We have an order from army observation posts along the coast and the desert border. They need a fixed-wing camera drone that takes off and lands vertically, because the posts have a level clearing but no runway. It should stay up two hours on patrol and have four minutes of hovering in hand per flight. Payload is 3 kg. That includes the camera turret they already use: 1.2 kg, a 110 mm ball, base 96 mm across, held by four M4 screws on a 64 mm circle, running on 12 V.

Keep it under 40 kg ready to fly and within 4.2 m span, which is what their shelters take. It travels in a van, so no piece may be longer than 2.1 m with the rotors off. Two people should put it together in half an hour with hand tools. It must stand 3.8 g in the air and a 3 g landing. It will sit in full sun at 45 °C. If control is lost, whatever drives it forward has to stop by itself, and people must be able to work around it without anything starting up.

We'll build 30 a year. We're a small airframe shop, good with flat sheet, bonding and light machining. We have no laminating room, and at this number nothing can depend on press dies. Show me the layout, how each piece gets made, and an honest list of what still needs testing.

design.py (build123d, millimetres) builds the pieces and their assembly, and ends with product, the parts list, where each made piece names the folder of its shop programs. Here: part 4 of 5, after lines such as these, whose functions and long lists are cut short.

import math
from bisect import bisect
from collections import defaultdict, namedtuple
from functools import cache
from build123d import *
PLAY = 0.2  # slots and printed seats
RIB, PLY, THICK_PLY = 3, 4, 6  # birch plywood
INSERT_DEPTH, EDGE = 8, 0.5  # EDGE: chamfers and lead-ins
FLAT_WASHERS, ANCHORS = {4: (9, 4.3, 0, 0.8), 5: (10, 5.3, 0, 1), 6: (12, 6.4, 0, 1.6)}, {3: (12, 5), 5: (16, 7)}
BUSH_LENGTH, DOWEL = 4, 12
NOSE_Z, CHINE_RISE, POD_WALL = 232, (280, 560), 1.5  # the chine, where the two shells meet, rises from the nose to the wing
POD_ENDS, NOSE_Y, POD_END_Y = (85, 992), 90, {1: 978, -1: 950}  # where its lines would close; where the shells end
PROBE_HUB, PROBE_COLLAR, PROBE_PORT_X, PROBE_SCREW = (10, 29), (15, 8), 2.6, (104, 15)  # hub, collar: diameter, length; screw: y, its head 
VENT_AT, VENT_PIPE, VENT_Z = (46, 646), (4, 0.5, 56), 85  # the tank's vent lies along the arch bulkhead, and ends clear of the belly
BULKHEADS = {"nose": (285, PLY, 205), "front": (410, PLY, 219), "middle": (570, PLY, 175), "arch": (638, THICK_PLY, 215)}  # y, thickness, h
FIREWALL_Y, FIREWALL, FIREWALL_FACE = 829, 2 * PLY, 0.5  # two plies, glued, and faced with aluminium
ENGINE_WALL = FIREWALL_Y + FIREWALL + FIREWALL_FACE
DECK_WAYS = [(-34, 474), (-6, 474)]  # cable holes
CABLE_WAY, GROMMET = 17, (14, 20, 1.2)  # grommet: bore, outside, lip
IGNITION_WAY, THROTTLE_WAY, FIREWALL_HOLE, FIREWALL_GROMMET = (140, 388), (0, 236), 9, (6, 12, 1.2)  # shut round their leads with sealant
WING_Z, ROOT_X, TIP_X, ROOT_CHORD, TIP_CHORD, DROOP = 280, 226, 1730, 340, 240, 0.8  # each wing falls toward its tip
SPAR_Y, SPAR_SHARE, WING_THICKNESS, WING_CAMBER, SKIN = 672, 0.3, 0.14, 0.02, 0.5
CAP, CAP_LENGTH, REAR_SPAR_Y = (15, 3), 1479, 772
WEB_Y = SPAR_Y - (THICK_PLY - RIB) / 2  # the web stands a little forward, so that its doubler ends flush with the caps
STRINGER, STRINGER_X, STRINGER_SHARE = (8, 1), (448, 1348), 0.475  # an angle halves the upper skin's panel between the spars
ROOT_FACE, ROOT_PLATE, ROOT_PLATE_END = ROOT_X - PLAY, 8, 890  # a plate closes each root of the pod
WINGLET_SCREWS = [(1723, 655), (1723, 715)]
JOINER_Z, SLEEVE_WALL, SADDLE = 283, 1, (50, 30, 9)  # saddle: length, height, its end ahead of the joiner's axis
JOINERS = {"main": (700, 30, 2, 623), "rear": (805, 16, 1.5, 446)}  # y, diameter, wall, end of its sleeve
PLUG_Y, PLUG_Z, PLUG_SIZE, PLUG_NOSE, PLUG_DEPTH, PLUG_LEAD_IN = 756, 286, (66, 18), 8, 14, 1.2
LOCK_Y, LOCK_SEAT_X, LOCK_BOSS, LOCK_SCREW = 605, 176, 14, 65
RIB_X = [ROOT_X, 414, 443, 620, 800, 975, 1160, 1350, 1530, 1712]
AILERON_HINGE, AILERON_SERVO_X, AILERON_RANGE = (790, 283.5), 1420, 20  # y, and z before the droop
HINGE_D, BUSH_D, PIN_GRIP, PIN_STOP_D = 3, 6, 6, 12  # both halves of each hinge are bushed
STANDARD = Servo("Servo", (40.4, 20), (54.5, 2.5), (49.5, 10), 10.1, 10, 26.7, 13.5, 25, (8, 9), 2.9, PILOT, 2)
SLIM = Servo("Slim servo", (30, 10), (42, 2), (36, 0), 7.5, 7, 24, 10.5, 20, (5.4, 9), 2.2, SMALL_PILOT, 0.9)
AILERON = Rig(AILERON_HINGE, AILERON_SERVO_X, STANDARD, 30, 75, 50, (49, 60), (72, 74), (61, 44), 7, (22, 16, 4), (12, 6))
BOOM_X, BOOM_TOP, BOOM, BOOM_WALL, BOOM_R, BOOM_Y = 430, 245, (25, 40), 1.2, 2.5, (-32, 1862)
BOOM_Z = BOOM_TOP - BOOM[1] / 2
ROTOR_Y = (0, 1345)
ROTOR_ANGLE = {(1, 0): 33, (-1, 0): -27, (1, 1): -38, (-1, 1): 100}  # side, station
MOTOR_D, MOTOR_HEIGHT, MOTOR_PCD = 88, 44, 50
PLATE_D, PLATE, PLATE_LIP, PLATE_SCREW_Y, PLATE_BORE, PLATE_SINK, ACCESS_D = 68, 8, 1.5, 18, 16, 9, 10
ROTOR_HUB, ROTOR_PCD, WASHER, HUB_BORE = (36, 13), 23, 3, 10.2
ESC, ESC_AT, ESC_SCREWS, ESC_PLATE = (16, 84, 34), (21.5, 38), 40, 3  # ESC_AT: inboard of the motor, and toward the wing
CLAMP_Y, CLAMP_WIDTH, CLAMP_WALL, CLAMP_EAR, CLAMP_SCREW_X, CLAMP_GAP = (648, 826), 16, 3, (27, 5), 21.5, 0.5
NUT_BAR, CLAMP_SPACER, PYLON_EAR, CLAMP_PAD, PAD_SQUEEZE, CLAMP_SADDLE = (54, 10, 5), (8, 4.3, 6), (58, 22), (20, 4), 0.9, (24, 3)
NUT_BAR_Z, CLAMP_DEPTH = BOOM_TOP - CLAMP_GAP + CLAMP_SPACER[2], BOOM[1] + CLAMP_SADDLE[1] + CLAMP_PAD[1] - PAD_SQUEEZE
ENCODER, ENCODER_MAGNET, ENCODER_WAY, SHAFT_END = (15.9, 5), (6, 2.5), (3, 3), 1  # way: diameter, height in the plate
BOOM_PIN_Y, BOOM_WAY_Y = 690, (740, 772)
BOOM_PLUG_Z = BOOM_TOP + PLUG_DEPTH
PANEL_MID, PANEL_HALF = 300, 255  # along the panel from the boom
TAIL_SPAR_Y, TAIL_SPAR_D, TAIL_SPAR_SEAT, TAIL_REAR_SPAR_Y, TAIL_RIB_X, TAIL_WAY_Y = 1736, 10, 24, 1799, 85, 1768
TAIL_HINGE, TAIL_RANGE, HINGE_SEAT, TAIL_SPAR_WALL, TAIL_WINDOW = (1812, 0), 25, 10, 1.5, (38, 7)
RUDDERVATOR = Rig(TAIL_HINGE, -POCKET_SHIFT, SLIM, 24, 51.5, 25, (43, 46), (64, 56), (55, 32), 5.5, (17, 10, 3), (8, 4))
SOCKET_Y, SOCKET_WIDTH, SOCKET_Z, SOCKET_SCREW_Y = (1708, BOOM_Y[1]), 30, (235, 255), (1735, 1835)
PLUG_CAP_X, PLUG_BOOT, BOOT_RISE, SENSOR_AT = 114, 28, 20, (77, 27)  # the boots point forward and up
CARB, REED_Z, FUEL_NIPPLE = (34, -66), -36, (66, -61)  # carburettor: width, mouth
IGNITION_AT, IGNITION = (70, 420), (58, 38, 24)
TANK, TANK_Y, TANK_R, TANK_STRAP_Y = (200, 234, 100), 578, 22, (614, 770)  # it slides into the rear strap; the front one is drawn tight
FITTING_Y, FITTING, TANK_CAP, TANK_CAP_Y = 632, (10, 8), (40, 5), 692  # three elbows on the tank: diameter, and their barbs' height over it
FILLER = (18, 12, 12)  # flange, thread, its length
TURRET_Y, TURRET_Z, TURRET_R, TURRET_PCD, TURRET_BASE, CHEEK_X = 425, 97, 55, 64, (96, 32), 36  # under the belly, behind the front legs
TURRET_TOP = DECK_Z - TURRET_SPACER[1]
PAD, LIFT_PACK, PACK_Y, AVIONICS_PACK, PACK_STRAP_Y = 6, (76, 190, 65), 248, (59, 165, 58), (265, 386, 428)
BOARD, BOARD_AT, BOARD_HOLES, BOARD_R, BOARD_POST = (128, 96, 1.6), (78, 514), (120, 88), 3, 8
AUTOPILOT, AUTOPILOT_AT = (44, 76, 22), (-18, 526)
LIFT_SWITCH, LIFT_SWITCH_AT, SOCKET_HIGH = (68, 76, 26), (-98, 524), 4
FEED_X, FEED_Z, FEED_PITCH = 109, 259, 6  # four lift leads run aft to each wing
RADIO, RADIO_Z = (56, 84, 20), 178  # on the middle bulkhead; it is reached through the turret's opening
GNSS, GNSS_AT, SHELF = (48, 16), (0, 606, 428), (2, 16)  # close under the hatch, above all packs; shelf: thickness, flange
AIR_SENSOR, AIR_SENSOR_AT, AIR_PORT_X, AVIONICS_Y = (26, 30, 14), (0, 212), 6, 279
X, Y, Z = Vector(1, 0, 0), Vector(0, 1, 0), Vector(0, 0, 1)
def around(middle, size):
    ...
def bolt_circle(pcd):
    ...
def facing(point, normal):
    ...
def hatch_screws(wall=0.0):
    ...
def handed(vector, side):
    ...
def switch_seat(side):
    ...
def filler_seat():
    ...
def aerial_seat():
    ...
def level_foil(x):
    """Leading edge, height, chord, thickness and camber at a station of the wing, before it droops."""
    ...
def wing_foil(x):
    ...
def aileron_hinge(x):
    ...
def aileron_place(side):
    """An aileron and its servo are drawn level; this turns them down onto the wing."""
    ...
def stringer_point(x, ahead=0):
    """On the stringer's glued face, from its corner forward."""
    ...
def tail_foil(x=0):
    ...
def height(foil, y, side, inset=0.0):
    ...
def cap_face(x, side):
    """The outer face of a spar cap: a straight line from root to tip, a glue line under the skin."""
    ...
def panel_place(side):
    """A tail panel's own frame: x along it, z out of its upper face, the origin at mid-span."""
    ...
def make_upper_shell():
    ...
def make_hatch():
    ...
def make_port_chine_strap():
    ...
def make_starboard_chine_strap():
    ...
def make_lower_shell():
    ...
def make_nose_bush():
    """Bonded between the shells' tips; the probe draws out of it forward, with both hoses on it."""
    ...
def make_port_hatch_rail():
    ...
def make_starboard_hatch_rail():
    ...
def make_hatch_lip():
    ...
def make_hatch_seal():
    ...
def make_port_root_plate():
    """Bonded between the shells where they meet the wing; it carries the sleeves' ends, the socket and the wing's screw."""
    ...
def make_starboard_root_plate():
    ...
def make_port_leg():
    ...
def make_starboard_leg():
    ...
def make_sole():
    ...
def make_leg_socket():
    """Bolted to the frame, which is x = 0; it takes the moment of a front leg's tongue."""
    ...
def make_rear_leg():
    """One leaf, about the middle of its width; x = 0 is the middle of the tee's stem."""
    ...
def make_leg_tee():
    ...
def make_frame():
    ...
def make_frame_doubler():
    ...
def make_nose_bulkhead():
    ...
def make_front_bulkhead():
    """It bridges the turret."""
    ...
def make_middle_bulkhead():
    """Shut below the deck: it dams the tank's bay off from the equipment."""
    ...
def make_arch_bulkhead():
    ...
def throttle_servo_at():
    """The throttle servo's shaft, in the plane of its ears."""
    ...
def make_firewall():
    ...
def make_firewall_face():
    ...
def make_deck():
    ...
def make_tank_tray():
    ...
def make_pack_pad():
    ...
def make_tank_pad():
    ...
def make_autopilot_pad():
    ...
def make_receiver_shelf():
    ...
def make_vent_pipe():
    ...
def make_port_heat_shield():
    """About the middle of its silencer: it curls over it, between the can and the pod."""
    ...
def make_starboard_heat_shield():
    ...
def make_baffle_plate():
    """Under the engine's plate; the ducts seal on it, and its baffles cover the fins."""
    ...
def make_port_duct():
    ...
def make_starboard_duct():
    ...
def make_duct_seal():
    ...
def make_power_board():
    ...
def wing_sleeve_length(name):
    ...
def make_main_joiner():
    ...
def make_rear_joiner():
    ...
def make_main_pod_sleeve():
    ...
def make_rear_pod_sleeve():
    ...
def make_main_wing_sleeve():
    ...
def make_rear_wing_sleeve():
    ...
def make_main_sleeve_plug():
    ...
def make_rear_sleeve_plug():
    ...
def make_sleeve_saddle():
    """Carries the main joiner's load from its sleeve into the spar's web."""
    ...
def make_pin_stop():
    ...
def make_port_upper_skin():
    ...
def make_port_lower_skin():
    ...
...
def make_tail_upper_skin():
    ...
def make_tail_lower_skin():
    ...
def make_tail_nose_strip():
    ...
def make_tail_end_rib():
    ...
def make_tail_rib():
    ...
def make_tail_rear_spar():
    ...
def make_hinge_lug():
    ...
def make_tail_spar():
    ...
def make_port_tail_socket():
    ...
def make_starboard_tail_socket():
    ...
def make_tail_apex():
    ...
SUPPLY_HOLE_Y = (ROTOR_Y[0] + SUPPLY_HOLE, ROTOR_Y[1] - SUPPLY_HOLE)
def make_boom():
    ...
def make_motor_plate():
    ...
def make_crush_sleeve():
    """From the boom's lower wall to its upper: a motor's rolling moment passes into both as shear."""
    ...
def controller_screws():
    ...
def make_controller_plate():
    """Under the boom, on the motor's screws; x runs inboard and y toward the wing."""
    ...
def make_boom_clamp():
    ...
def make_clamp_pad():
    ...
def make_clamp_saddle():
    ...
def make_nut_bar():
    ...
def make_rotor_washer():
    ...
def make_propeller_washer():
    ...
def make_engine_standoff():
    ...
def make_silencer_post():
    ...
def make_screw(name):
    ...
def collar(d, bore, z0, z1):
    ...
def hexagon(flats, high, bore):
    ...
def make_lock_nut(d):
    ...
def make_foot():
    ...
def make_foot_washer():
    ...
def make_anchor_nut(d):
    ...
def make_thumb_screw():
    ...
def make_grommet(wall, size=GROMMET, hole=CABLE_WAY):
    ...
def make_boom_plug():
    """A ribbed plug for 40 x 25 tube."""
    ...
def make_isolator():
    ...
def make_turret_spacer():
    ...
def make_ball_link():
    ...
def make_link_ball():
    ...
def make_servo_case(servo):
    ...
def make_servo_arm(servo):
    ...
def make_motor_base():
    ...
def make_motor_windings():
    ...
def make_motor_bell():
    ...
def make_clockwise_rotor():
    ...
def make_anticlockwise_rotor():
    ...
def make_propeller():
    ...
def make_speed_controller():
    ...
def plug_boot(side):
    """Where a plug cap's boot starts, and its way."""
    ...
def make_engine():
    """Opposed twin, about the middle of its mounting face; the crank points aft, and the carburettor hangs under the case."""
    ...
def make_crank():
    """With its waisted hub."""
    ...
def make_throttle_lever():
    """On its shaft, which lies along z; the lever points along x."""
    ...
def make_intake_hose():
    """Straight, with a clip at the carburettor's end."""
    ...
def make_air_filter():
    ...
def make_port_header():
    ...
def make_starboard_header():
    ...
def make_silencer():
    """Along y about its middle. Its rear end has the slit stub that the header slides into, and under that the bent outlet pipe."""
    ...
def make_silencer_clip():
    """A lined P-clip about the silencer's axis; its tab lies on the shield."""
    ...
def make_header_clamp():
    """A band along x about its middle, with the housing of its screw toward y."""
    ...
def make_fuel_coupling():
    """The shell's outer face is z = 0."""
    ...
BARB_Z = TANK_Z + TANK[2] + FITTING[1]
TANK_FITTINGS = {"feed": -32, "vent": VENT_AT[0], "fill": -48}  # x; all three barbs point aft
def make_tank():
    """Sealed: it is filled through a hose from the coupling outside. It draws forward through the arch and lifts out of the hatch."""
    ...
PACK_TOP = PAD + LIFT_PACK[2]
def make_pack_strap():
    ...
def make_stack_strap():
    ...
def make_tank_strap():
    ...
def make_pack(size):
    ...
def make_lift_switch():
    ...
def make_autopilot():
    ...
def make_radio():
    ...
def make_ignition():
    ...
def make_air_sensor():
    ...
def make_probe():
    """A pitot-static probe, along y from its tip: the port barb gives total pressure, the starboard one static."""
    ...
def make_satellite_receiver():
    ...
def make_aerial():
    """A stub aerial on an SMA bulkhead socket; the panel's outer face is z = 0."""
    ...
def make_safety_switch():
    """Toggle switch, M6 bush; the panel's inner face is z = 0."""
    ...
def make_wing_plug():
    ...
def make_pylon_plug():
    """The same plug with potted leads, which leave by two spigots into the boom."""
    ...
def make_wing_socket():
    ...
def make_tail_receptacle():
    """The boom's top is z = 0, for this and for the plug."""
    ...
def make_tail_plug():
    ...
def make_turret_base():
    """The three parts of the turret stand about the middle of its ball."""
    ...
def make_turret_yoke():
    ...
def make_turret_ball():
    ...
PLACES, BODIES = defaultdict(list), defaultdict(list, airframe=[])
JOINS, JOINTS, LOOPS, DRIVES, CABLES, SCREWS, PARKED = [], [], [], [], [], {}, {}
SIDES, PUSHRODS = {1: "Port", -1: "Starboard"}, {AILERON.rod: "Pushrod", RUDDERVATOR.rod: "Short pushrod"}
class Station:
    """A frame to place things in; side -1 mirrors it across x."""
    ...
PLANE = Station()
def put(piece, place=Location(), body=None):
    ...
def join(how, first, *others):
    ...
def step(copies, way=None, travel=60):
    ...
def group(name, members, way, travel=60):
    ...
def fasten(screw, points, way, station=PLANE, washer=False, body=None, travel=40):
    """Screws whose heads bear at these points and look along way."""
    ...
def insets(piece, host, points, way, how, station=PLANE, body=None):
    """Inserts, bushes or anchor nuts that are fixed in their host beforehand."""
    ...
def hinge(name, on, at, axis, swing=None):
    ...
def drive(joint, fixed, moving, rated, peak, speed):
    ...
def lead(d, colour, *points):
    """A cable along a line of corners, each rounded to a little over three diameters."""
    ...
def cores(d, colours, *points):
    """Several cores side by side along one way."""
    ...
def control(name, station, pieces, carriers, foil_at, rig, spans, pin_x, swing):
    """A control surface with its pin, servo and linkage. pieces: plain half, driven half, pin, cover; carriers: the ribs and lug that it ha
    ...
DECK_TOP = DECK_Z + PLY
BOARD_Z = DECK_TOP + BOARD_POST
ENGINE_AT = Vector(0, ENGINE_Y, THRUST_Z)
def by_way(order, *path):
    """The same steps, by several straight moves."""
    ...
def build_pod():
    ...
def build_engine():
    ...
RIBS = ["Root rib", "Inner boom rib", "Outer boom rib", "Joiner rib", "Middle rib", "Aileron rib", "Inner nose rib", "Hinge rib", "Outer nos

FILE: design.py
def build_wing(side):
    name, here, turned = SIDES[side], Station(side=side), Rot(0, 0, 90 - 90 * side)
    ribs = [put(rib, Pos(x if side > 0 else -x - rib_thickness(k), 0, 0)) for k, (rib, x) in enumerate(zip(RIBS, RIB_X))]
    web, rear = put("Spar web", Pos(0, WEB_Y, 0) * turned), put("Rear spar", Pos(0, REAR_SPAR_Y + RIB / 2, 0) * turned)
    middle = sum(SPAR_X) / 2
    caps = []
    for face in (1, -1):
        run = Vector(SPAR_X[1] - SPAR_X[0], 0, cap_face(SPAR_X[1], face) - cap_face(SPAR_X[0], face))
        caps.append(put("Spar cap", here.at((middle, SPAR_Y, cap_face(middle, face) - face * CAP[1] / 2), run.cross(Y), run)))
    sleeves = [put(f"{j.title()} wing sleeve", Pos(side * (ROOT_X + wing_sleeve_length(j) / 2), JOINERS[j][0], JOINER_Z)) for j in JOINERS]
    upper, lower, winglet = (put(f"{name} {piece}") for piece in ("upper skin", "lower skin", "winglet"))
    ring, corner = put(f"{name} servo ring", aileron_place(side)), stringer_point(sum(STRINGER_X) / 2)
    run, flange = stringer_point(STRINGER_X[1]) - corner, stringer_point(corner.X, STRINGER[0]) - corner
    stringer = put("Stringer", here.at(corner, run.cross(flange), run * side))
    join("glue", upper, stringer)
    pylon = put("Pylon", Pos(side * BOOM_X, 0, 0))
    plug = put("Wing plug", PLANE.at((side * ROOT_X, PLUG_Y, PLUG_Z), X * -side, Y * -side))
    doubler = put("Web doubler", Pos(0, WEB_Y - (RIB + THICK_PLY) / 2, 0) * turned)
    nose_rib = put("Boom nose rib", Pos(side * BOOM_X, 0, 0))
    strip = put(f"{name} nose strip", Pos(side * SPAR_X[0], *wing_foil(SPAR_X[0])[:2]) * Rot(0, side * DROOP, side * math.degrees(NOSE_SWEEP)))
    join("glue", web, *ribs, *caps)
    join("glue", doubler, web, *caps, nose_rib)
    join("glue", strip, nose_rib, *ribs[3:-1], upper, lower)
    join("glue", rear, *ribs[3:])
    join("glue", ribs[0], plug)
    for skin, cap in zip((upper, lower), caps):
        join("glue", skin, *ribs, nose_rib, cap, rear)
    join("glue", lower, upper, ring, pylon)
    saddles = [put("Sleeve saddle", Pos(side * x, 0, 0)) for x in (SPAR_X[0] + SADDLE[0] / 2, RIB_X[3] - 0.1 - SADDLE[0] / 2)]
    for saddle, rib in zip(saddles, (ribs[0], ribs[3])):
        join("glue", saddle, web, sleeves[0], rib)
    pin_stop = put("Pin stop", Pos(side * (RIB_X[5] - RIB / 2), *aileron_hinge(RIB_X[5])))
    join("glue", ribs[5], pin_stop)
    stops = [put(f"{j.title()} sleeve plug", Pos(side * (end - RIB / 2), y, JOINER_Z)) for j, (y, *_, end) in JOINERS.items()]
    for sleeve, stop, last in zip(sleeves, stops, (4, 3)):
        join("glue", sleeve, *ribs[:last], pylon, stop)
    bars = [put("Nut bar", Pos(side * BOOM_X, y, NUT_BAR_Z + NUT_BAR[2] / 2)) for y in CLAMP_Y]
    spacers = [(BOOM_X + x, y, NUT_BAR_Z) for x in (CLAMP_SCREW_X, -CLAMP_SCREW_X) for y in CLAMP_Y]
    pin = put("Dowel pin", here.at((BOOM_X, BOOM_PIN_Y, BOOM_TOP + INSERT_DEPTH), -Z))
    socket = put("Wing socket", PLANE.at((side * BOOM_X, PLUG_Y, BOOM_PLUG_Z + PLAY), -Z, -Y))
    join("glue", pylon, pin, socket, *bars)
    tip_screws = [(x, y, min(height(wing_foil(x + 3), y + k, -1) for k in (-3, 0, 3))) for x, y in WINGLET_SCREWS]
    aileron = (f"{name} inner aileron", f"{name} outer aileron", "Aileron pin", f"{name} servo cover")
    return [
        step([web, rear]), step(doubler, -Y), step([nose_rib, *ribs[1:-1]], Z), step([*saddles, pin_stop], Z),
        step(caps[0], Z), step(caps[1], -Z), step(strip, -Y), step(ribs[-1], X * side),
        *group(f"{name.lower()} root rib", [step(ribs[0]), step(plug, X * side),
                                            insets("Anchor nut M5", ribs[0], [(ROOT_X + THICK_PLY, LOCK_Y, JOINER_Z)], X, "glue", here)], X * -side),
        *group(f"{name.lower()} lower skin", [step(lower), step(ring, Z)], -Z),
        *group(f"{name.lower()} pylon", [step(pylon), step(bars, X * side, 70), insets("Clamp spacer", pylon, spacers, -Z, "glue", here),
                                         step([pin, socket], -Z)], -Z, 90),
        step(sleeves, X * -side, 420), step(stops, X * -side, 420), *group(f"{name.lower()} upper skin", [step(upper), step(stringer, -Z)], Z),
        *control(f"{name.lower()} aileron", Station(aileron_place(side), side), aileron, ribs[5::2], level_foil, AILERON, AILERON_SPANS,
                 sum(AILERON_PIN) / 2, AILERON_RANGE),
        step(winglet, X * side), *fasten("TAPPING 2.9x9.5", tip_screws, -Z, here)]


BOOM_BOTTOM = BOOM_TOP - BOOM[1]
MOTOR_Z = BOOM_TOP + PLATE


def build_boom(side):
    """The boom with its motors, and the steps that fit the rotors at the very end."""
    name, here = SIDES[side].lower(), Station(side=side)
    boom = put("Boom", Pos(side * BOOM_X, 0, BOOM_Z))
    receptacle = put("Tail receptacle", Pos(side * BOOM_X, TAIL_WAY_Y, BOOM_TOP))
    supply = put("Pylon plug", PLANE.at((side * BOOM_X, PLUG_Y, BOOM_PLUG_Z), Z, Y))  # it mates as the boom is offered up
    join("glue", boom, receptacle, supply)
    grommets = [put("Grommet", facing((side * BOOM_X, y, BOOM_BOTTOM), -Z)) for y in SUPPLY_HOLE_Y]
    order, rotors = [step(boom), step([receptacle, supply], Z, 20), step(grommets, -Z, 20)], []
    for k, (end, way) in enumerate((("front", -Y), ("rear", Y))):
        body, angle = f"{name} {end} rotor", ROTOR_ANGLE[side, k]
        axis = Pos(side * BOOM_X, ROTOR_Y[k], MOTOR_Z)
        turning = Station(axis * Rot(0, 0, angle))
        below = lambda inboard, aft, z=0: Vector(BOOM_X - inboard, ROTOR_Y[k], BOOM_BOTTOM + z) - way * aft
        controller = put("Speed controller", here.at(below(*ESC_AT, ESC[2] / 2), Z, X))
        carrier = put("Controller plate", PLANE.at(here.point(below(0, 0, -ESC_PLATE / 2)), (X * side).cross(way), X * -side))
        screws = around(0, 2 * PLATE_SCREW_Y)
        plug = put("Boom plug", here.at((BOOM_X, BOOM_Y[k], BOOM_Z), way, X))
        join("press", boom, plug)
        motor = put("Motor base", axis), put("Motor windings", axis), put("Motor bell", turning.place, body)
        sense = 1 if (side > 0) == (k > 0) else -1
        hinge(body, "airframe", axis.position, Z * sense)
        PARKED[body] = (90 - angle) * sense % 180
        drive(body, motor[0], motor[2], 4, 5, 30000)  # 0.064 N m an ampere, at 63 and 80 A
        plate = Station(axis * Pos(0, 0, -PLATE))
        mount, encoder = put("Motor plate", plate.place), put("Rotor encoder", plate.place)
        magnet = put("Encoder magnet", turning.at((0, 0, SHAFT_END), -Z, X), body)
        join("glue", mount, encoder)
        join("glue", motor[2], magnet)
        order += [
            step([put("Crush sleeve", Pos(here.point(below(0, y)))) for y in screws], -Z),
            *group(f"{name} {end} controller", [step(carrier), step(controller, Z),
                                                *fasten("ISO7380 M3x8", [below(*p, -ESC_PLATE) for p in controller_screws()], -Z, here)], -Z),
            *group(f"{name} {end} motor", [step(motor), step(magnet, -Z), step(mount, -Z), step(encoder, -Z),
                                           *fasten("ISO10642 M4x16", [(x, y, -PLATE_LIP) for x, y in bolt_circle(MOTOR_PCD)], -Z, plate)], Z),
            *fasten("ISO4762 M5x50", [below(0, y, -ESC_PLATE) for y in screws], -Z, here, travel=70),
            step(plug, way)]
        top = MOTOR_HEIGHT + ROTOR_HUB[1]
        rotors += [
            step(put("Anticlockwise rotor" if sense > 0 else "Clockwise rotor", turning.place * Pos(0, 0, MOTOR_HEIGHT), body), Z, 40),
            step(put("Rotor washer", turning.place * Pos(0, 0, top), body), Z),
            *fasten("ISO7380 M4x25", [(x, y, top + WASHER) for x, y in bolt_circle(ROTOR_PCD)], Z, turning, body=body)]
    order = group(f"{name} boom", order, -Z, 120)
    for end, y in zip(("front", "rear"), CLAMP_Y):
        clamp, pad = put("Boom clamp", Pos(side * BOOM_X, y, BOOM_TOP)), put("Clamp pad", Pos(side * BOOM_X, y, BOOM_TOP - CLAMP_DEPTH))
        saddle = put("Clamp saddle", Pos(side * BOOM_X, y, BOOM_TOP - BOOM[1]))
        join("glue", pad, clamp, saddle)
        order += group(f"{name} {end} clamp", [step(clamp), step(pad, Z), step(saddle, Z)], -Z)
    screws = [(BOOM_X + x, y, BOOM_TOP - CLAMP_GAP - CLAMP_EAR[1]) for x in (CLAMP_SCREW_X, -CLAMP_SCREW_X) for y in CLAMP_Y]
    return [*order, *fasten("ISO4762 M4x16", screws, -Z, here, travel=60)], rotors


def build_tail():
    apex = put("Tail apex")
    order = [step(apex)]
    for side, name in SIDES.items():
        panel = Station(panel_place(side))
        down = panel.way(X * side)
        ends = [put("Tail end rib", panel.place * Pos(x * (PANEL_HALF - RIB / 2), 0, 0)) for x in (1, -1)]
        ribs = [put("Tail rib", panel.place * Pos(x * TAIL_RIB_X, 0, 0)) for x in (1, -1)]
        spar, rear = put("Tail spar", panel.place * Pos(0, TAIL_SPAR_Y, 0)), put("Tail rear spar", panel.place * Pos(0, TAIL_REAR_SPAR_Y + RIB / 2, 0))
        lug, upper, lower, ring, strip = (put(piece, panel.place) for piece in ("Hinge lug", "Tail upper skin", "Tail lower skin", "Tail servo ring", "Tail nose strip"))
        socket, plug = put(f"{name} tail socket"), put("Tail plug", Pos(side * BOOM_X, TAIL_WAY_Y, BOOM_TOP))
        join("glue", socket, plug)
        join("glue", spar, *ends, *ribs, apex, socket)
        join("glue", rear, *ends, *ribs, lug)
        join("glue", lower, ring)
        join("glue", strip, *ribs, upper, lower)
        for skin in (upper, lower):
            join("glue", skin, *ends, *ribs, rear)
        ruddervator = ("Plain ruddervator", "Driven ruddervator", "Ruddervator pin", "Tail servo cover")
        order += [
            *group(f"{name.lower()} panel", [
                step(spar), *(step(rib, panel.way(X * x), 260) for pair in (ribs, ends) for rib, x in zip(pair, (1, -1))),
                step(rear, Y, 90), step(lug, Y, 90), step(strip, -Y),
                *group(f"{name.lower()} tail skin", [step(lower), step(ring, panel.way(Z))], panel.way(-Z)), step(upper, panel.way(Z)),
                *control(f"{name.lower()} ruddervator", panel, ruddervator, (ends[1], lug, ends[0]), tail_foil, RUDDERVATOR, TAIL_SPANS,
                         side * sum(TAIL_PIN) / 2, TAIL_RANGE)], down),
            *group(f"{name.lower()} socket", [step(socket), step(plug, -Z, 30),
                                              insets("Insert M4", socket, [(side * BOOM_X, y, BOOM_TOP) for y in SOCKET_SCREW_Y], -Z, "press")], down)]
    screws = [(side * BOOM_X, y, BOOM_TOP - BOOM_WALL) for side in SIDES for y in SOCKET_SCREW_Y]
    return [*group("tail", order, Z), *fasten("ISO4762 M4x8", screws, -Z, travel=70)]


def load_packs():
    packs = [put("Lift pack", Pos(side * LIFT_PACK[0] / 2, PACK_Y + LIFT_PACK[1] / 2, DECK_TOP + PAD)) for side in SIDES]
    small = put("Avionics pack", Pos(0, AVIONICS_Y + AVIONICS_PACK[1] / 2, DECK_TOP + PACK_TOP))
    join("tie", "Pack strap-1", *packs)
    for number in range(len(PLACES["Stack strap"])):
        join("tie", f"Stack strap-{number + 1}", *packs, small)
    under_the_lip = (Z, Y * 24, Z * 14, Y * 20, Z * 14, Y * 50, Z * 250)
    return [*by_way(map(step, packs), *under_the_lip), step(small, Z, 200)]


def build():
    order = [*build_pod(), *build_engine(), step([put(f"{j.title()} joiner", Pos(0, y, JOINER_Z)) for j, (y, *_) in JOINERS.items()], X, 900)]
    rotors = []
    for side, name in SIDES.items():
        order += group(f"{name.lower()} wing", build_wing(side), X * side, 450)
        lock = put("Thumb screw", facing((side * LOCK_SEAT_X, LOCK_Y, JOINER_Z), X * -side))
        order.append({"put": [lock], "path": [[-79 * side, 0, 0], [0, -80, 0], [-40 * side, 0, 0], [0, 0, 250]]})
    for side in SIDES:
        boom, last = build_boom(side)
        order, rotors = order + boom, rotors + last
    order += [*build_tail(), *load_packs(), step(put("Hatch"), Z, 150)]
    for point, normal in hatch_screws(-0.1):
        order += fasten("ISO7380 M3x8", [point], normal)
    return order + rotors


# ---------------------------------------------------------------- Wiring and hoses
BOARD_PLUGS = {"battery": (38, -40), "ignition": (14, -40), "arm": (2, -40), "radio": (-24, -40), "camera": (-58, -27), "autopilot": (-58, 5),
               "enable": (-46, 40), "starboard": (-20, 40), "engine": (12, 40), "port": (38, 40)}  # on the power board
LOOM_X, LOOM_Y, LOOM_Z = 136, PLUG_Y - 12.5, 263
RED, BLACK, SIGNAL, HOSE = "red", "black", "grey", "yellow"
TWIN, SERVO_LEAD = (RED, BLACK), (BLACK, RED, "white")


def from_board(plug, z, shift=0):
    """A lead's start on the board, and the corner above it."""
    x, y = (a + b for a, b in zip(BOARD_AT, BOARD_PLUGS[plug]))
    return (x + shift, y, BOARD_Z + BOARD[2]), (x + shift, y, z)


def into_socket(side, y):
    return (side * 172, y, PLUG_Z), (side * (ROOT_FACE - PLUG_DEPTH), y, PLUG_Z)


def wire_pod():
    pack, (sx, sy), (px, py) = PACK_Y + LIFT_PACK[1], LIFT_SWITCH_AT, AUTOPILOT_AT
    switch_top, pilot_top = DECK_TOP + LIFT_SWITCH[2] + SOCKET_HIGH, DECK_TOP + PAD + AUTOPILOT[2] + SOCKET_HIGH
    lead(7.5, BLACK, (-60, pack, 298), (sx + 16, sy - 16, 298), (sx + 16, sy - 16, switch_top))
    lead(7.5, RED, (20, pack, 300), (20, pack + 26, 308), (sx - 16, sy - 16, 314), (sx - 16, sy - 16, switch_top))
    lead(7.5, RED, (-26, pack, 272), (-26, pack + 25, 272), (26, pack + 25, 272), (26, pack, 272))
    outputs = sy + (LIFT_SWITCH[1] + SOCKET_HIGH) / 2
    for k, colour in enumerate(TWIN * 2):
        x, y, over = FEED_X + (3 - k) * FEED_PITCH, PLUG_Y + (k - 1) * FEED_PITCH, 595 + k * FEED_PITCH
        lead(5, colour, (-x, outputs, FEED_Z), (-x, y, FEED_Z), *into_socket(-1, y))
        start = (4 - k) * FEED_PITCH - FEED_X
        lead(5, colour, (start, outputs, FEED_Z), (start, over, FEED_Z), (x, over, FEED_Z), (x, y, FEED_Z), *into_socket(1, y))
    cores(3, TWIN, *from_board("battery", 345), (18, 475, 345), (18, AVIONICS_Y + AVIONICS_PACK[1], 345))
    lead(3, SIGNAL, *from_board("autopilot", 284), (px, py + 6, 284), (px, py + 6, pilot_top))
    cores(1.3, TWIN, *from_board("enable", 296), (32, sy + 18, 296), (sx, sy + 18, 296), (sx, sy + 18, switch_top))
    lead(2, SIGNAL, (sx + 20, sy + 18, switch_top), (sx + 20, sy + 18, 282), (px - 8, py + 24, 282), (px - 8, py + 24, pilot_top))
    lead(4, SIGNAL, *from_board("port", 266), (LOOM_X, 590, LOOM_Z), (LOOM_X, LOOM_Y, LOOM_Z), *into_socket(1, LOOM_Y))
    lead(4, SIGNAL, *from_board("starboard", 268), (45, 566, 268), (45, 620, 268), (-LOOM_X, 620, 268), (-LOOM_X, 660, LOOM_Z), (-LOOM_X, LOOM_Y, LOOM_Z),
         *into_socket(-1, LOOM_Y))
    x, y = DECK_WAYS[1][0], TURRET_Y + TURRET_BASE[0] / 2 - 10
    lead(4, SIGNAL, *from_board("camera", 266), (*DECK_WAYS[1], 266), (*DECK_WAYS[1], 224), (x, y, 210), (x, y, TURRET_TOP))
    x, y, (bottom, top) = DECK_WAYS[0][0], BULKHEADS["middle"][0] - RADIO[2] / 2, around(RADIO_Z, RADIO[0])
    lead(3, SIGNAL, *from_board("radio", 283), (*DECK_WAYS[0], 283), (*DECK_WAYS[0], 222), (x, y, 222), (x, y, top))
    point, normal = aerial_seat()
    lead(2.5, BLACK, (x, y, bottom), (x, y, bottom - 14), point - normal * 32, point - normal * 10)
    for side, plug in ((1, "ignition"), (-1, "arm")):
        point, normal = switch_seat(side)
        cores(1.3, TWIN, *from_board(plug, 326), (side * 118, 500, 326), point - normal * 38, point - normal * (POD_WALL + 10.2))
    x, y, z = GNSS_AT
    lead(3, SIGNAL, (x, y - GNSS[0] / 2, z + 6), (x, y - 44, z + 6), (px + 8, py + 24, 300), (px + 8, py + 24, pilot_top))
    x, y = AIR_SENSOR_AT[0] + AIR_SENSOR[0] / 2, AIR_SENSOR_AT[1]
    lead(3, SIGNAL, (x, y + 8, 248), (68, y + 8, 248), (84, y + 32, 250), (84, 457, 250), (px, 457, 255), (px, py - AUTOPILOT[1] / 2, 255))
    hub, ports = NOSE_Y + PROBE_HUB[1], DECK_TOP + AIR_SENSOR[2] / 2
    for side in SIDES:
        near, far = side * PROBE_PORT_X, side * AIR_PORT_X
        lead(4, HOSE, (near, hub + 1, NOSE_Z), (near, hub + 16, NOSE_Z), (far, hub + 36, ports), (far, y - AIR_SENSOR[1] / 2 - 1, ports))


def wire_engine():
    (x, z), (ix, iz), servo, wall = IGNITION_WAY, IGNITION_AT, throttle_servo_at(), ENGINE_WALL + 8
    cores(1.3, TWIN, *from_board("engine", 272, 3), (100, 590, 272), (x, 630, 272), (x, 665, 272), (x, 665, 360), (x, 790, z), (x, wall, z),
          (ix + 15, wall, z + 4), (ix + 15, wall, iz - IGNITION[1] / 2))
    (x, z), end = THROTTLE_WAY, servo.X - STANDARD.down + 4
    cores(1.3, SERVO_LEAD, *from_board("engine", 276, -3), (52, 562, 276), (52, 600, 276), (20, 625, 254), (20, 660, 254), (x, 790, z), (x, servo.Y, z),
          (end, servo.Y, z + 6), (end, servo.Y, servo.Z - STANDARD.case[0] + STANDARD.axis))
    for side, level in ((1, iz), (-1, iz + 11)):
        start, way = plug_boot(side)
        boot, y = ENGINE_AT + start + way * PLUG_BOOT, ENGINE_WALL + 17
        bend = boot + way * (y - boot.Y) / way.Y
        lead(5, SIGNAL, boot, bend, (side * 126, y, level), (ix + side * IGNITION[0] / 2, y, level))
    sensor = ENGINE_AT + Vector(0, *SENSOR_AT)
    lead(2, BLACK, (ix, ENGINE_WALL + IGNITION[2], 410), (ix, 890, 410), (20, sensor.Y, 402), (0, sensor.Y, 402), sensor)
    feed, vent, fill = (Vector(x, FITTING_Y + FITTING[0] / 2 + 1, BARB_Z) for x in TANK_FITTINGS.values())
    behind, nipple = (TANK_Y + TANK[1] + FIREWALL_Y) / 2, ENGINE_AT + Vector(-CARB[0] / 2 - 1, *FUEL_NIPPLE)
    lead(6, HOSE, feed, (feed.X, 952, BARB_Z), (-48, 952, 340), nipple - X * 30, nipple)
    lead(5, HOSE, vent, (vent.X, behind, BARB_Z), (vent.X, behind, 230), (*VENT_AT, 190), (*VENT_AT, VENT_Z + VENT_PIPE[2] - 8))
    point, normal = filler_seat()
    lead(6, HOSE, fill, (fill.X, 680, BARB_Z), (-118, 700, BARB_Z - 2), (-122, 712, 355), point - normal * (FILLER[2] + 38), point - normal * (FILLER[2] + 1))


def wire_wing(side):
    wire = lambda d, colour, *points: lead(d, colour, *(handed(p, side) for p in points))
    plug, over, under = ROOT_X + PLUG_DEPTH, BOOM_PLUG_Z + PLAY + PLUG_DEPTH, BOOM_TOP - BOOM_WALL - GROMMET[2]
    for hole, out, motor, way in zip(BOOM_WAY_Y, SUPPLY_HOLE_Y, ROTOR_Y, (-1, 1)):
        for k, d, colour, level, loop in ((1, 5, RED, 224, 184), (0, 2, SIGNAL, 231, 178), (-1, 5, BLACK, 224, 184)):
            y, x, inboard = hole + 4 * k, BOOM_X + 4 * k, ESC_AT[0] - 4 * k
            supply, phase, rim = (motor - way * s for s in (ESC_AT[1] + 34, ESC_AT[1] + 24, math.sqrt((MOTOR_D / 2 - 1) ** 2 - inboard ** 2)))
            wire(d, colour, (plug, y, PLUG_Z + 4), (BOOM_X, y, PLUG_Z + 4), (BOOM_X, y, over))
            wire(d, colour, (x, hole, under), (x, hole, level), (x, out, level), (x, out, loop), (BOOM_X - inboard, supply, loop), (BOOM_X - inboard, supply, BOOM_BOTTOM))
            wire(4, BLACK, (BOOM_X - inboard, phase, BOOM_BOTTOM + ESC[2]), (BOOM_X - inboard, phase, MOTOR_Z + 4), (BOOM_X - inboard, rim, MOTOR_Z + 4))
        level, flank = BOOM_TOP + ENCODER_WAY[1], BOOM_X - ESC_AT[0] - ESC[0] / 2
        wire(2, BLACK, (BOOM_X - ENCODER[0] / 2, motor, level), (flank - 14, motor, level), (flank - 14, motor, BOOM_Z), (flank, motor, BOOM_Z))
    x, y, way = AILERON.x - STANDARD.down + 4, AILERON_HINGE[0] - AILERON.run - STANDARD.axis, REAR_SPAR_Y - 22
    wing = [(RIB_X[3], way), (RIB_X[7] + 10, way), (x - 16, y - 10), (x, y - 10), (x, y)]
    cores(1.3, SERVO_LEAD, handed((plug, PLUG_Y, PLUG_Z), side), *(handed((x, y, aileron_hinge(x)[1] + 1), side) for x, y in wing))
    panel, y, high = Station(panel_place(side)), BOOM_WAY_Y[1] + 11, PLUG_Z
    pylon = [(plug, y, high), (BOOM_X, y, high), (BOOM_X, y, over)]
    boom = [(BOOM_X, y - 6, under), (BOOM_X, y - 6, 236.5), (BOOM_X, y + 30, 236.5), (BOOM_X - 8, y + 70, 238), (BOOM_X - 8, TAIL_WAY_Y - 50, 238),
            (BOOM_X, TAIL_WAY_Y - 20, 235), (BOOM_X, TAIL_WAY_Y, 235), (BOOM_X, TAIL_WAY_Y, under)]
    for way in (pylon, boom):
        cores(1.3, SERVO_LEAD, *(handed(p, side) for p in way))
    foot = [(BOOM_X - 1, TAIL_WAY_Y, SOCKET_Z[1]), (BOOM_X - 1, TAIL_WAY_Y, SOCKET_Z[1] + 3.5)]
    x, behind = RUDDERVATOR.x - SLIM.down, TAIL_REAR_SPAR_Y - 6
    round_the_servo = [(50, behind, 2), (x - 12, behind, 2)] if side > 0 else []
    tail = [(side * (PANEL_HALF + 15), TAIL_WAY_Y, 0), (side * 72, TAIL_WAY_Y, 0), *round_the_servo, (x - 12, TAIL_WAY_Y, 2), (x, TAIL_WAY_Y, 2)]
    cores(1.3, SERVO_LEAD, *(handed(p, side) for p in foot), *(panel.point(p) for p in tail))


# ---------------------------------------------------------------- Materials and ratings
PAINT = "gloss black paint"


def made(material, finish, *names, **more):
    return {name: {"folder": name.lower().replace(" ", "_"), "material": material, "finish": finish, **more} for name in names}


def pairs(*names):
    return [f"{side} {name}" for name in names for side in SIDES.values()]


def bought(name, material, finish, grams, *threads):
    return {"bought": name, "material": material, "finish": finish, "grams": grams, **({"threads": list(threads)} if threads else {})}


def thread(d, start, way, length, male=False, pitch=None):
    return {"male": male, "d": d, "pitch": pitch or {3: 0.5, 4: 0.7, 5: 0.8}[d], "from": list(Vector(start)), "to": list(Vector(start) + way * length)}


ALUMINIUM, SHEET, POD_PLASTIC = "aluminium 6061-T6", "aluminium 5052-H32", "PPSU"
MOTOR = "brushless outrunner motor 88 x 44, 150 KV, 44 V 3 kW"
ENGINE = "two-stroke petrol motor, 70 cc opposed twin, 4.2 kW, with carburettor, plugs and Hall sensor"

SERVOS = {STANDARD: ("digital servo, standard size, 7.4 V, 2 N m, with aluminium arm", 56, 6),  # its name; grams of case and arm
          SLIM: ("digital wing servo 30 x 10 x 35, 7.4 V, 0.9 N m, with aluminium arm", 26, 4)}
TURRET = "camera turret 110 mm, day and thermal, 12 V 15 W, with pan and tilt servo motors and slip ring"
BALL_LINK, CONNECTOR = "ball link M3", "keyed blind-mate connector with an insert that floats 1 mm, 4 contacts of 100 A and 12 of 5 A"
TAIL_CONNECTOR, RUBBER_FOOT = "keyed blind-mate connector, 3 contacts of 5 A", "rubber foot 38 x 20, screw hole M6, 36 kg"


if __name__ == "__main__":
    order = build()
    wire_pod()
    wire_engine()
    for wing in SIDES:
        wire_wing(wing)

    assembly = Compound(children=[
        *[place * piece for piece in [make_lower_shell()] for place in PLACES["Lower shell"]],  # Lower shell
        *[place * piece for piece in [make_upper_shell()] for place in PLACES["Upper shell"]],  # Upper shell
        *[place * piece for piece in [make_frame()] for place in PLACES["Frame"]],  # Frame
        *[place * piece for piece in [make_frame_doubler()] for place in PLACES["Frame doubler"]],  # Frame doubler
        *[place * piece for piece in [make_leg_socket()] for place in PLACES["Leg socket"]],  # Leg socket
        *[place * piece for piece in [make_screw("ISO7380 M3x25")] for place in PLACES["Button screw M3x25"]],  # Button screw M3x25
        *[place * piece for piece in [make_nose_bulkhead()] for place in PLACES["Nose bulkhead"]],  # Nose bulkhead
        *[place * piece for piece in [make_front_bulkhead()] for place in PLACES["Front bulkhead"]],  # Front bulkhead
        *[place * piece for piece in [make_middle_bulkhead()] for place in PLACES["Middle bulkhead"]],  # Middle bulkhead
        *[place * piece for piece in [make_arch_bulkhead()] for place in PLACES["Arch bulkhead"]],  # Arch bulkhead
        *[place * piece for piece in [make_tank_tray()] for place in PLACES["Tank tray"]],  # Tank tray
        *[place * piece for piece in [make_firewall()] for place in PLACES["Firewall"]],  # Firewall
        *[place * piece for piece in [make_firewall_face()] for place in PLACES["Firewall face"]],  # Firewall face
        *[place * piece for piece in [make_leg_tee()] for place in PLACES["Leg tee"]],  # Leg tee
        *[place * piece for piece in [make_screw("ISO4762 M6x25")] for place in PLACES["Cap screw M6x25"]],  # Cap screw M6x25
        *[place * piece for piece in [collar(*FLAT_WASHERS[6])] for place in PLACES["Washer M6"]],  # Washer M6
        *[place * piece for piece in [make_lock_nut(6)] for place in PLACES["Lock nut M6"]],  # Lock nut M6
        *[place * piece for piece in [make_servo_case(STANDARD)] for place in PLACES["Servo case"]],  # Servo case
        *[place * piece for piece in [make_servo_arm(STANDARD)] for place in PLACES["Servo arm"]],  # Servo arm
        *[place * piece for piece in [make_grommet(FIREWALL + FIREWALL_FACE, FIREWALL_GROMMET, FIREWALL_HOLE)] for place in PLACES["Firewall grommet"]],  # Firewall grommet
        *[place * piece for piece in [make_isolator()] for place in PLACES["Isolator"]],  # Isolator
        *[place * piece for piece in [collar(*FLAT_WASHERS[5])] for place in PLACES["Washer M5"]],  # Washer M5
        *[place * piece for piece in [make_screw("ISO4762 M5x14")] for place in PLACES["Cap screw M5x14"]],  # Cap screw M5x14
        *[place * piece for piece in [make_engine_standoff()] for place in PLACES["Engine standoff"]],  # Engine standoff
        *[place * piece for piece in [collar(*FLAT_WASHERS[4])] for place in PLACES["Washer M4"]],  # Washer M4
        *[place * piece for piece in [make_ignition()] for place in PLACES["Ignition"]],  # Ignition
        *[place * piece for piece in [make_screw("TAPPING 2.9x9.5")] for place in PLACES["Tapping screw 2.9x9.5"]],  # Tapping screw 2.9x9.5
        *[place * piece for piece in [make_throttle_bracket()] for place in PLACES["Throttle bracket"]],  # Throttle bracket
        *[place * piece for piece in [make_screw("TAPPING 2.9x13")] for place in PLACES["Tapping screw 2.9x13"]],  # Tapping screw 2.9x13
        *[place * piece for piece in [make_deck()] for place in PLACES["Deck"]],  # Deck
        *[place * piece for piece in [make_autopilot_pad()] for place in PLACES["Autopilot pad"]],  # Autopilot pad
        *[place * piece for piece in [make_autopilot()] for place in PLACES["Autopilot"]],  # Autopilot
        *[place * piece for piece in [make_satellite_receiver()] for place in PLACES["Satellite receiver"]],  # Satellite receiver
        *[place * piece for piece in [make_receiver_shelf()] for place in PLACES["Receiver shelf"]],  # Receiver shelf
        *[place * piece for piece in [make_air_sensor()] for place in PLACES["Air sensor"]],  # Air sensor
        *[place * piece for piece in [make_anchor_nut(3)] for place in PLACES["Anchor nut M3"]],  # Anchor nut M3
        *[place * piece for piece in [make_grommet(PLY)] for place in PLACES["Deck grommet"]],  # Deck grommet
        *[place * piece for piece in [hexagon(5.5, BOARD_POST, 3)] for place in PLACES["Board standoff"]],  # Board standoff
        *[place * piece for piece in [make_screw("ISO7380 M3x8")] for place in PLACES["Button screw M3x8"]],  # Button screw M3x8
        *[place * piece for piece in [make_power_board()] for place in PLACES["Power board"]],  # Power board
        *[place * piece for piece in [make_screw("ISO7380 M3x5")] for place in PLACES["Button screw M3x5"]],  # Button screw M3x5
        *[place * piece for piece in [make_lift_switch()] for place in PLACES["Lift switch"]],  # Lift switch
        *[place * piece for piece in [make_screw("ISO7380 M3x12")] for place in PLACES["Button screw M3x12"]],  # Button screw M3x12
        *[place * piece for piece in [make_port_chine_strap()] for place in PLACES["Port chine strap"]],  # Port chine strap
        *[place * piece for piece in [make_starboard_chine_strap()] for place in PLACES["Starboard chine strap"]],  # Starboard chine strap
        *[place * piece for piece in [make_baffle_plate()] for place in PLACES["Baffle plate"]],  # Baffle plate
        *[place * piece for piece in [make_silencer_post()] for place in PLACES["Silencer post"]],  # Silencer post
        *[place * piece for piece in [make_port_heat_shield()] for place in PLACES["Port heat shield"]],  # Port heat shield
        *[place * piece for piece in [make_starboard_heat_shield()] for place in PLACES["Starboard heat shield"]],  # Starboard heat shield
        *[place * piece for piece in [make_port_duct()] for place in PLACES["Port duct"]],  # Port duct
        *[place * piece for piece in [make_starboard_duct()] for place in PLACES["Starboard duct"]],  # Starboard duct
        *[place * piece for piece in [make_duct_seal()] for place in PLACES["Duct seal"]],  # Duct seal
        *[place * piece for piece in [make_lock_nut(3)] for place in PLACES["Lock nut"]],  # Lock nut
        *[place * piece for piece in [make_radio()] for place in PLACES["Radio"]],  # Radio
        *[place * piece for piece in [make_aerial()] for place in PLACES["Aerial"]],  # Aerial
        *[place * piece for piece in [hexagon(8, 2, 6.35)] for place in PLACES["Aerial nut"]],  # Aerial nut
        *[place * piece for piece in [make_vent_pipe()] for place in PLACES["Vent pipe"]],  # Vent pipe
        *[place * piece for piece in [make_port_leg()] for place in PLACES["Port leg"]],  # Port leg
        *[place * piece for piece in [collar(5, 4, -INSERT_DEPTH, 0)] for place in PLACES["Insert M4"]],  # Insert M4
        *[place * piece for piece in [make_screw("ISO7380 M4x12")] for place in PLACES["Button screw M4x12"]],  # Button screw M4x12
        *[place * piece for piece in [make_starboard_leg()] for place in PLACES["Starboard leg"]],  # Starboard leg
        *[place * piece for piece in [make_rear_leg()] for place in PLACES["Rear leg"]],  # Rear leg
        *[place * piece for piece in [make_sole()] for place in PLACES["Sole"]],  # Sole
        *[place * piece for piece in [make_foot()] for place in PLACES["Foot"]],  # Foot
        *[place * piece for piece in [make_foot_washer()] for place in PLACES["Foot washer"]],  # Foot washer
        *[place * piece for piece in [make_screw("ISO4762 M6x20")] for place in PLACES["Cap screw M6x20"]],  # Cap screw M6x20
        *[place * piece for piece in [make_turret_base()] for place in PLACES["Turret base"]],  # Turret base
        *[place * piece for piece in [make_turret_yoke()] for place in PLACES["Turret yoke"]],  # Turret yoke
        *[place * piece for piece in [make_turret_ball()] for place in PLACES["Turret ball"]],  # Turret ball
        *[place * piece for piece in [make_turret_spacer()] for place in PLACES["Turret spacer"]],  # Turret spacer
        *[place * piece for piece in [make_tank_pad()] for place in PLACES["Tank pad"]],  # Tank pad
        *[place * piece for piece in [make_tank()] for place in PLACES["Tank"]],  # Tank
        *[place * piece for piece in [make_tank_strap()] for place in PLACES["Tank strap"]],  # Tank strap
        *[place * piece for piece in [make_nose_bush()] for place in PLACES["Nose bush"]],  # Nose bush
        *[place * piece for piece in [make_probe()] for place in PLACES["Probe"]],  # Probe
        *[place * piece for piece in [make_safety_switch()] for place in PLACES["Safety switch"]],  # Safety switch
        *[place * piece for piece in [hexagon(8, 2, 6)] for place in PLACES["Switch nut"]],  # Switch nut
        *[place * piece for piece in [make_fuel_coupling()] for place in PLACES["Fuel coupling"]],  # Fuel coupling
        *[place * piece for piece in [hexagon(15, 3, FILLER[1])] for place in PLACES["Coupling nut"]],  # Coupling nut
        *[place * piece for piece in [make_hatch_lip()] for place in PLACES["Hatch lip"]],  # Hatch lip
        *[place * piece for piece in [make_hatch_seal()] for place in PLACES["Hatch seal"]],  # Hatch seal
        *[place * piece for piece in [make_port_hatch_rail()] for place in PLACES["Port hatch rail"]],  # Port hatch rail
        *[place * piece for piece in [collar(4, 3, -4, 0)] for place in PLACES["Insert M3"]],  # Insert M3
        *[place * piece for piece in [make_starboard_hatch_rail()] for place in PLACES["Starboard hatch rail"]],  # Starboard hatch rail
        *[place * piece for piece in [make_main_pod_sleeve()] for place in PLACES["Main pod sleeve"]],  # Main pod sleeve
        *[place * piece for piece in [make_rear_pod_sleeve()] for place in PLACES["Rear pod sleeve"]],  # Rear pod sleeve
        *[place * piece for piece in [make_port_root_plate()] for place in PLACES["Port root plate"]],  # Port root plate
        *[place * piece for piece in [make_starboard_root_plate()] for place in PLACES["Starboard root plate"]],  # Starboard root plate
        *[place * piece for piece in [make_wing_socket()] for place in PLACES["Wing socket"]],  # Wing socket
        *[place * piece for piece in [make_engine()] for place in PLACES["Engine"]],  # Engine
        *[place * piece for piece in [make_crank()] for place in PLACES["Crank"]],  # Crank
        *[place * piece for piece in [make_throttle_lever()] for place in PLACES["Throttle lever"]],  # Throttle lever
        *[place * piece for piece in [make_intake_hose()] for place in PLACES["Intake hose"]],  # Intake hose
        *[place * piece for piece in [make_air_filter()] for place in PLACES["Air filter"]],  # Air filter
        *[place * piece for piece in [make_silencer()] for place in PLACES["Silencer"]],  # Silencer
        *[place * piece for piece in [make_port_header()] for place in PLACES["Port header"]],  # Port header
        *[place * piece for piece in [make_starboard_header()] for place in PLACES["Starboard header"]],  # Starboard header
        *[place * piece for piece in [make_silencer_clip()] for place in PLACES["Silencer clip"]],  # Silencer clip
        *[place * piece for piece in [make_header_clamp()] for place in PLACES["Header clamp"]],  # Header clamp
        *[place * piece for piece in [make_screw("ISO4762 M4x12")] for place in PLACES["Cap screw M4x12"]],  # Cap screw M4x12
        *[place * piece for piece in [collar(3, 0, -AILERON.rod, 0)] for place in PLACES["Pushrod"]],  # Pushrod
        *[place * piece for piece in [hexagon(5.5, 1.5, 3)] for place in PLACES["Jam nut"]],  # Jam nut
        *[place * piece for piece in [make_ball_link()] for place in PLACES["Ball link"]],  # Ball link
        *[place * piece for piece in [make_link_ball()] for place in PLACES["Link ball"]],  # Link ball
        *[place * piece for piece in [make_screw("ISO4762 M3x10")] for place in PLACES["Cap screw M3x10"]],  # Cap screw M3x10
        *[place * piece for piece in [make_propeller()] for place in PLACES["Propeller"]],  # Propeller
        *[place * piece for piece in [make_propeller_washer()] for place in PLACES["Propeller washer"]],  # Propeller washer
        *[place * piece for piece in [make_screw("ISO4762 M5x35")] for place in PLACES["Cap screw M5x35"]],  # Cap screw M5x35
        *[place * piece for piece in [make_main_joiner()] for place in PLACES["Main joiner"]],  # Main joiner
        *[place * piece for piece in [make_rear_joiner()] for place in PLACES["Rear joiner"]],  # Rear joiner
        *[place * piece for piece in [make_root_rib()] for place in PLACES["Root rib"]],  # Root rib
        *[place * piece for piece in [make_inner_boom_rib()] for place in PLACES["Inner boom rib"]],  # Inner boom rib
        *[place * piece for piece in [make_outer_boom_rib()] for place in PLACES["Outer boom rib"]],  # Outer boom rib
        *[place * piece for piece in [make_boom_nose_rib()] for place in PLACES["Boom nose rib"]],  # Boom nose rib
        *[place * piece for piece in [make_joiner_rib()] for place in PLACES["Joiner rib"]],  # Joiner rib
        *[place * piece for piece in [make_middle_rib()] for place in PLACES["Middle rib"]],  # Middle rib
        *[place * piece for piece in [make_aileron_rib()] for place in PLACES["Aileron rib"]],  # Aileron rib
        *[place * piece for piece in [make_inner_nose_rib()] for place in PLACES["Inner nose rib"]],  # Inner nose rib
        *[place * piece for piece in [make_hinge_rib()] for place in PLACES["Hinge rib"]],  # Hinge rib
        *[place * piece for piece in [make_outer_nose_rib()] for place in PLACES["Outer nose rib"]],  # Outer nose rib
        *[place * piece for piece in [make_tip_rib()] for place in PLACES["Tip rib"]],  # Tip rib
        *[place * piece for piece in [make_spar_web()] for place in PLACES["Spar web"]],  # Spar web
        *[place * piece for piece in [make_web_doubler()] for place in PLACES["Web doubler"]],  # Web doubler
        *[place * piece for piece in [make_port_nose_strip()] for place in PLACES["Port nose strip"]],  # Port nose strip
        *[place * piece for piece in [make_starboard_nose_strip()] for place in PLACES["Starboard nose strip"]],  # Starboard nose strip
        *[place * piece for piece in [make_rear_spar()] for place in PLACES["Rear spar"]],  # Rear spar
        *[place * piece for piece in [make_spar_cap()] for place in PLACES["Spar cap"]],  # Spar cap
        *[place * piece for piece in [make_stringer()] for place in PLACES["Stringer"]],  # Stringer
        *[place * piece for piece in [make_main_wing_sleeve()] for place in PLACES["Main wing sleeve"]],  # Main wing sleeve
        *[place * piece for piece in [make_rear_wing_sleeve()] for place in PLACES["Rear wing sleeve"]],  # Rear wing sleeve
        *[place * piece for piece in [make_port_upper_skin()] for place in PLACES["Port upper skin"]],  # Port upper skin
        *[place * piece for piece in [make_port_lower_skin()] for place in PLACES["Port lower skin"]],  # Port lower skin
        *[place * piece for piece in [make_port_servo_ring()] for place in PLACES["Port servo ring"]],  # Port servo ring
        *[place * piece for piece in [make_port_winglet()] for place in PLACES["Port winglet"]],  # Port winglet
        *[place * piece for piece in [make_pylon()] for place in PLACES["Pylon"]],  # Pylon
        *[place * piece for piece in [make_wing_plug()] for place in PLACES["Wing plug"]],  # Wing plug
        *[place * piece for piece in [make_sleeve_saddle()] for place in PLACES["Sleeve saddle"]],  # Sleeve saddle
        *[place * piece for piece in [make_pin_stop()] for place in PLACES["Pin stop"]],  # Pin stop
        *[place * piece for piece in [make_main_sleeve_plug()] for place in PLACES["Main sleeve plug"]],  # Main sleeve plug
        *[place * piece for piece in [make_rear_sleeve_plug()] for place in PLACES["Rear sleeve plug"]],  # Rear sleeve plug
        *[place * piece for piece in [collar(4, 0, 0, DOWEL)] for place in PLACES["Dowel pin"]],  # Dowel pin
        *[place * piece for piece in [make_anchor_nut(5)] for place in PLACES["Anchor nut M5"]],  # Anchor nut M5
        *[place * piece for piece in [make_port_inner_aileron()] for place in PLACES["Port inner aileron"]],  # Port inner aileron
        *[place * piece for piece in [make_port_outer_aileron()] for place in PLACES["Port outer aileron"]],  # Port outer aileron
        *[place * piece for piece in [make_aileron_pin()] for place in PLACES["Aileron pin"]],  # Aileron pin
        *[place * piece for piece in [make_port_servo_cover()] for place in PLACES["Port servo cover"]],  # Port servo cover
        *[place * piece for piece in [collar(BUSH_D, HINGE_D + 0.03, 0, BUSH_LENGTH)] for place in PLACES["Hinge bush"]],  # Hinge bush
        *[place * piece for piece in [make_screw("TAPPING 2.2x9.5")] for place in PLACES["Tapping screw 2.2x9.5"]],  # Tapping screw 2.2x9.5
        *[place * piece for piece in [make_screw("ISO4762 M3x16")] for place in PLACES["Cap screw M3x16"]],  # Cap screw M3x16
        *[place * piece for piece in [make_thumb_screw()] for place in PLACES["Thumb screw"]],  # Thumb screw
        *[place * piece for piece in [make_starboard_upper_skin()] for place in PLACES["Starboard upper skin"]],  # Starboard upper skin
        *[place * piece for piece in [make_starboard_lower_skin()] for place in PLACES["Starboard lower skin"]],  # Starboard lower skin
        *[place * piece for piece in [make_starboard_servo_ring()] for place in PLACES["Starboard servo ring"]],  # Starboard servo ring
        *[place * piece for piece in [make_starboard_winglet()] for place in PLACES["Starboard winglet"]],  # Starboard winglet
        *[place * piece for piece in [make_starboard_inner_aileron()] for place in PLACES["Starboard inner aileron"]],  # Starboard inner aileron
        *[place * piece for piece in [make_starboard_outer_aileron()] for place in PLACES["Starboard outer aileron"]],  # Starboard outer aileron
        *[place * piece for piece in [make_starboard_servo_cover()] for place in PLACES["Starboard servo cover"]],  # Starboard servo cover
        *[place * piece for piece in [make_boom()] for place in PLACES["Boom"]],  # Boom
        *[place * piece for piece in [make_tail_receptacle()] for place in PLACES["Tail receptacle"]],  # Tail receptacle
        *[place * piece for piece in [make_pylon_plug()] for place in PLACES["Pylon plug"]],  # Pylon plug
        *[place * piece for piece in [make_grommet(BOOM_WALL)] for place in PLACES["Grommet"]],  # Grommet
        *[place * piece for piece in [make_speed_controller()] for place in PLACES["Speed controller"]],  # Speed controller
        *[place * piece for piece in [make_controller_plate()] for place in PLACES["Controller plate"]],  # Controller plate
        *[place * piece for piece in [make_crush_sleeve()] for place in PLACES["Crush sleeve"]],  # Crush sleeve
        *[place * piece for piece in [make_screw("ISO4762 M5x50")] for place in PLACES["Cap screw M5x50"]],  # Cap screw M5x50
        *[place * piece for piece in [make_boom_plug()] for place in PLACES["Boom plug"]],  # Boom plug
        *[place * piece for piece in [make_motor_base()] for place in PLACES["Motor base"]],  # Motor base
        *[place * piece for piece in [make_motor_windings()] for place in PLACES["Motor windings"]],  # Motor windings
        *[place * piece for piece in [make_motor_bell()] for place in PLACES["Motor bell"]],  # Motor bell
        *[place * piece for piece in [make_motor_plate()] for place in PLACES["Motor plate"]],  # Motor plate
        *[place * piece for piece in [collar(ENCODER[0], 0, 0, ENCODER[1])] for place in PLACES["Rotor encoder"]],  # Rotor encoder
        *[place * piece for piece in [collar(ENCODER_MAGNET[0], 0, 0, ENCODER_MAGNET[1])] for place in PLACES["Encoder magnet"]],  # Encoder magnet
        *[place * piece for piece in [make_screw("ISO10642 M4x16")] for place in PLACES["Countersunk screw M4x16"]],  # Countersunk screw M4x16
        *[place * piece for piece in [make_clockwise_rotor()] for place in PLACES["Clockwise rotor"]],  # Clockwise rotor
        *[place * piece for piece in [make_rotor_washer()] for place in PLACES["Rotor washer"]],  # Rotor washer
        *[place * piece for piece in [make_screw("ISO7380 M4x25")] for place in PLACES["Button screw M4x25"]],  # Button screw M4x25
        *[place * piece for piece in [make_anticlockwise_rotor()] for place in PLACES["Anticlockwise rotor"]],  # Anticlockwise rotor
        *[place * piece for piece in [make_boom_clamp()] for place in PLACES["Boom clamp"]],  # Boom clamp
        *[place * piece for piece in [make_clamp_pad()] for place in PLACES["Clamp pad"]],  # Clamp pad
        *[place * piece for piece in [make_clamp_saddle()] for place in PLACES["Clamp saddle"]],  # Clamp saddle
        *[place * piece for piece in [collar(*CLAMP_SPACER[:2], 0, CLAMP_SPACER[2])] for place in PLACES["Clamp spacer"]],  # Clamp spacer
        *[place * piece for piece in [make_nut_bar()] for place in PLACES["Nut bar"]],  # Nut bar
        *[place * piece for piece in [make_screw("ISO4762 M4x16")] for place in PLACES["Cap screw M4x16"]],  # Cap screw M4x16
        *[place * piece for piece in [make_tail_apex()] for place in PLACES["Tail apex"]],  # Tail apex
        *[place * piece for piece in [make_tail_end_rib()] for place in PLACES["Tail end rib"]],  # Tail end rib
        *[place * piece for piece in [make_tail_rib()] for place in PLACES["Tail rib"]],  # Tail rib
        *[place * piece for piece in [make_tail_spar()] for place in PLACES["Tail spar"]],  # Tail spar
        *[place * piece for piece in [make_tail_rear_spar()] for place in PLACES["Tail rear spar"]],  # Tail rear spar
        *[place * piece for piece in [make_hinge_lug()] for place in PLACES["Hinge lug"]],  # Hinge lug
        *[place * piece for piece in [make_tail_upper_skin()] for place in PLACES["Tail upper skin"]],  # Tail upper skin
        *[place * piece for piece in [make_tail_lower_skin()] for place in PLACES["Tail lower skin"]],  # Tail lower skin
        *[place * piece for piece in [make_tail_nose_strip()] for place in PLACES["Tail nose strip"]],  # Tail nose strip
        *[place * piece for piece in [make_tail_servo_ring()] for place in PLACES["Tail servo ring"]],  # Tail servo ring
        *[place * piece for piece in [make_port_tail_socket()] for place in PLACES["Port tail socket"]],  # Port tail socket
        *[place * piece for piece in [make_tail_plug()] for place in PLACES["Tail plug"]],  # Tail plug
        *[place * piece for piece in [make_plain_ruddervator()] for place in PLACES["Plain ruddervator"]],  # Plain ruddervator
        *[place * piece for piece in [make_driven_ruddervator()] for place in PLACES["Driven ruddervator"]],  # Driven ruddervator
        *[place * piece for piece in [make_ruddervator_pin()] for place in PLACES["Ruddervator pin"]],  # Ruddervator pin
        *[place * piece for piece in [make_tail_servo_cover()] for place in PLACES["Tail servo cover"]],  # Tail servo cover
        *[place * piece for piece in [make_servo_case(SLIM)] for place in PLACES["Slim servo case"]],  # Slim servo case
        *[place * piece for piece in [make_servo_arm(SLIM)] for place in PLACES["Slim servo arm"]],  # Slim servo arm
        *[place * piece for piece in [collar(3, 0, -RUDDERVATOR.rod, 0)] for place in PLACES["Short pushrod"]],  # Short pushrod
        *[place * piece for piece in [make_starboard_tail_socket()] for place in PLACES["Starboard tail socket"]],  # Starboard tail socket
        *[place * piece for piece in [make_screw("ISO4762 M4x8")] for place in PLACES["Cap screw M4x8"]],  # Cap screw M4x8
        *[place * piece for piece in [make_pack_pad()] for place in PLACES["Pack pad"]],  # Pack pad
        *[place * piece for piece in [make_pack(LIFT_PACK)] for place in PLACES["Lift pack"]],  # Lift pack
        *[place * piece for piece in [make_pack(AVIONICS_PACK)] for place in PLACES["Avionics pack"]],  # Avionics pack
        *[place * piece for piece in [make_pack_strap()] for place in PLACES["Pack strap"]],  # Pack strap
        *[place * piece for piece in [make_stack_strap()] for place in PLACES["Stack strap"]],  # Stack strap
        *[place * piece for piece in [make_hatch()] for place in PLACES["Hatch"]],  # Hatch
    ])

    product = {
        "name": "Twin-boom VTOL camera drone",
        "yearly": 30,
        "pieces": {
            **made(POD_PLASTIC, "gloss white paint", "Upper shell", "Lower shell", "Hatch"),
            **made(POD_PLASTIC, "gloss black plastic", *pairs("chine strap")),
            **made(SHEET, PAINT, *pairs("upper skin", "lower skin"), "Tail upper skin", "Tail lower skin"),
            **made(SHEET, "aluminium", *pairs("nose strip"), "Tail nose strip", *pairs("heat shield"), "Baffle plate", "Firewall face", "Frame doubler"),
            **made(SHEET, PAINT, "Controller plate"),
            **made("PA12", PAINT, "Nose bush", "Pylon", "Tail apex", "Tail servo cover", "Plain ruddervator", "Driven ruddervator",
                   *pairs("leg", "winglet", "inner aileron", "outer aileron", "servo cover", "tail socket", "duct")),
            **made("PA12", "grey plastic", "Throttle bracket", "Sleeve saddle", "Tail servo ring", "Hatch lip", "Leg socket", "Receiver shelf",
                   *pairs("hatch rail", "servo ring", "root plate")),
            **made("plywood", "birch", "Frame", *(f"{name.title()} bulkhead" for name in BULKHEADS), "Firewall", "Deck", "Tank tray", *RIBS,
                   "Boom nose rib", "Spar web", "Web doubler", "Rear spar", "Tail end rib", "Tail rib", "Tail rear spar", "Hinge lug", "Pin stop",
                   "Main sleeve plug", "Rear sleeve plug"),
            **made("aluminium 7075-T6", PAINT, "Rear leg"),
            **made("aluminium 7075-T6", "aluminium", "Main joiner", "Rear joiner", "Spar cap"),
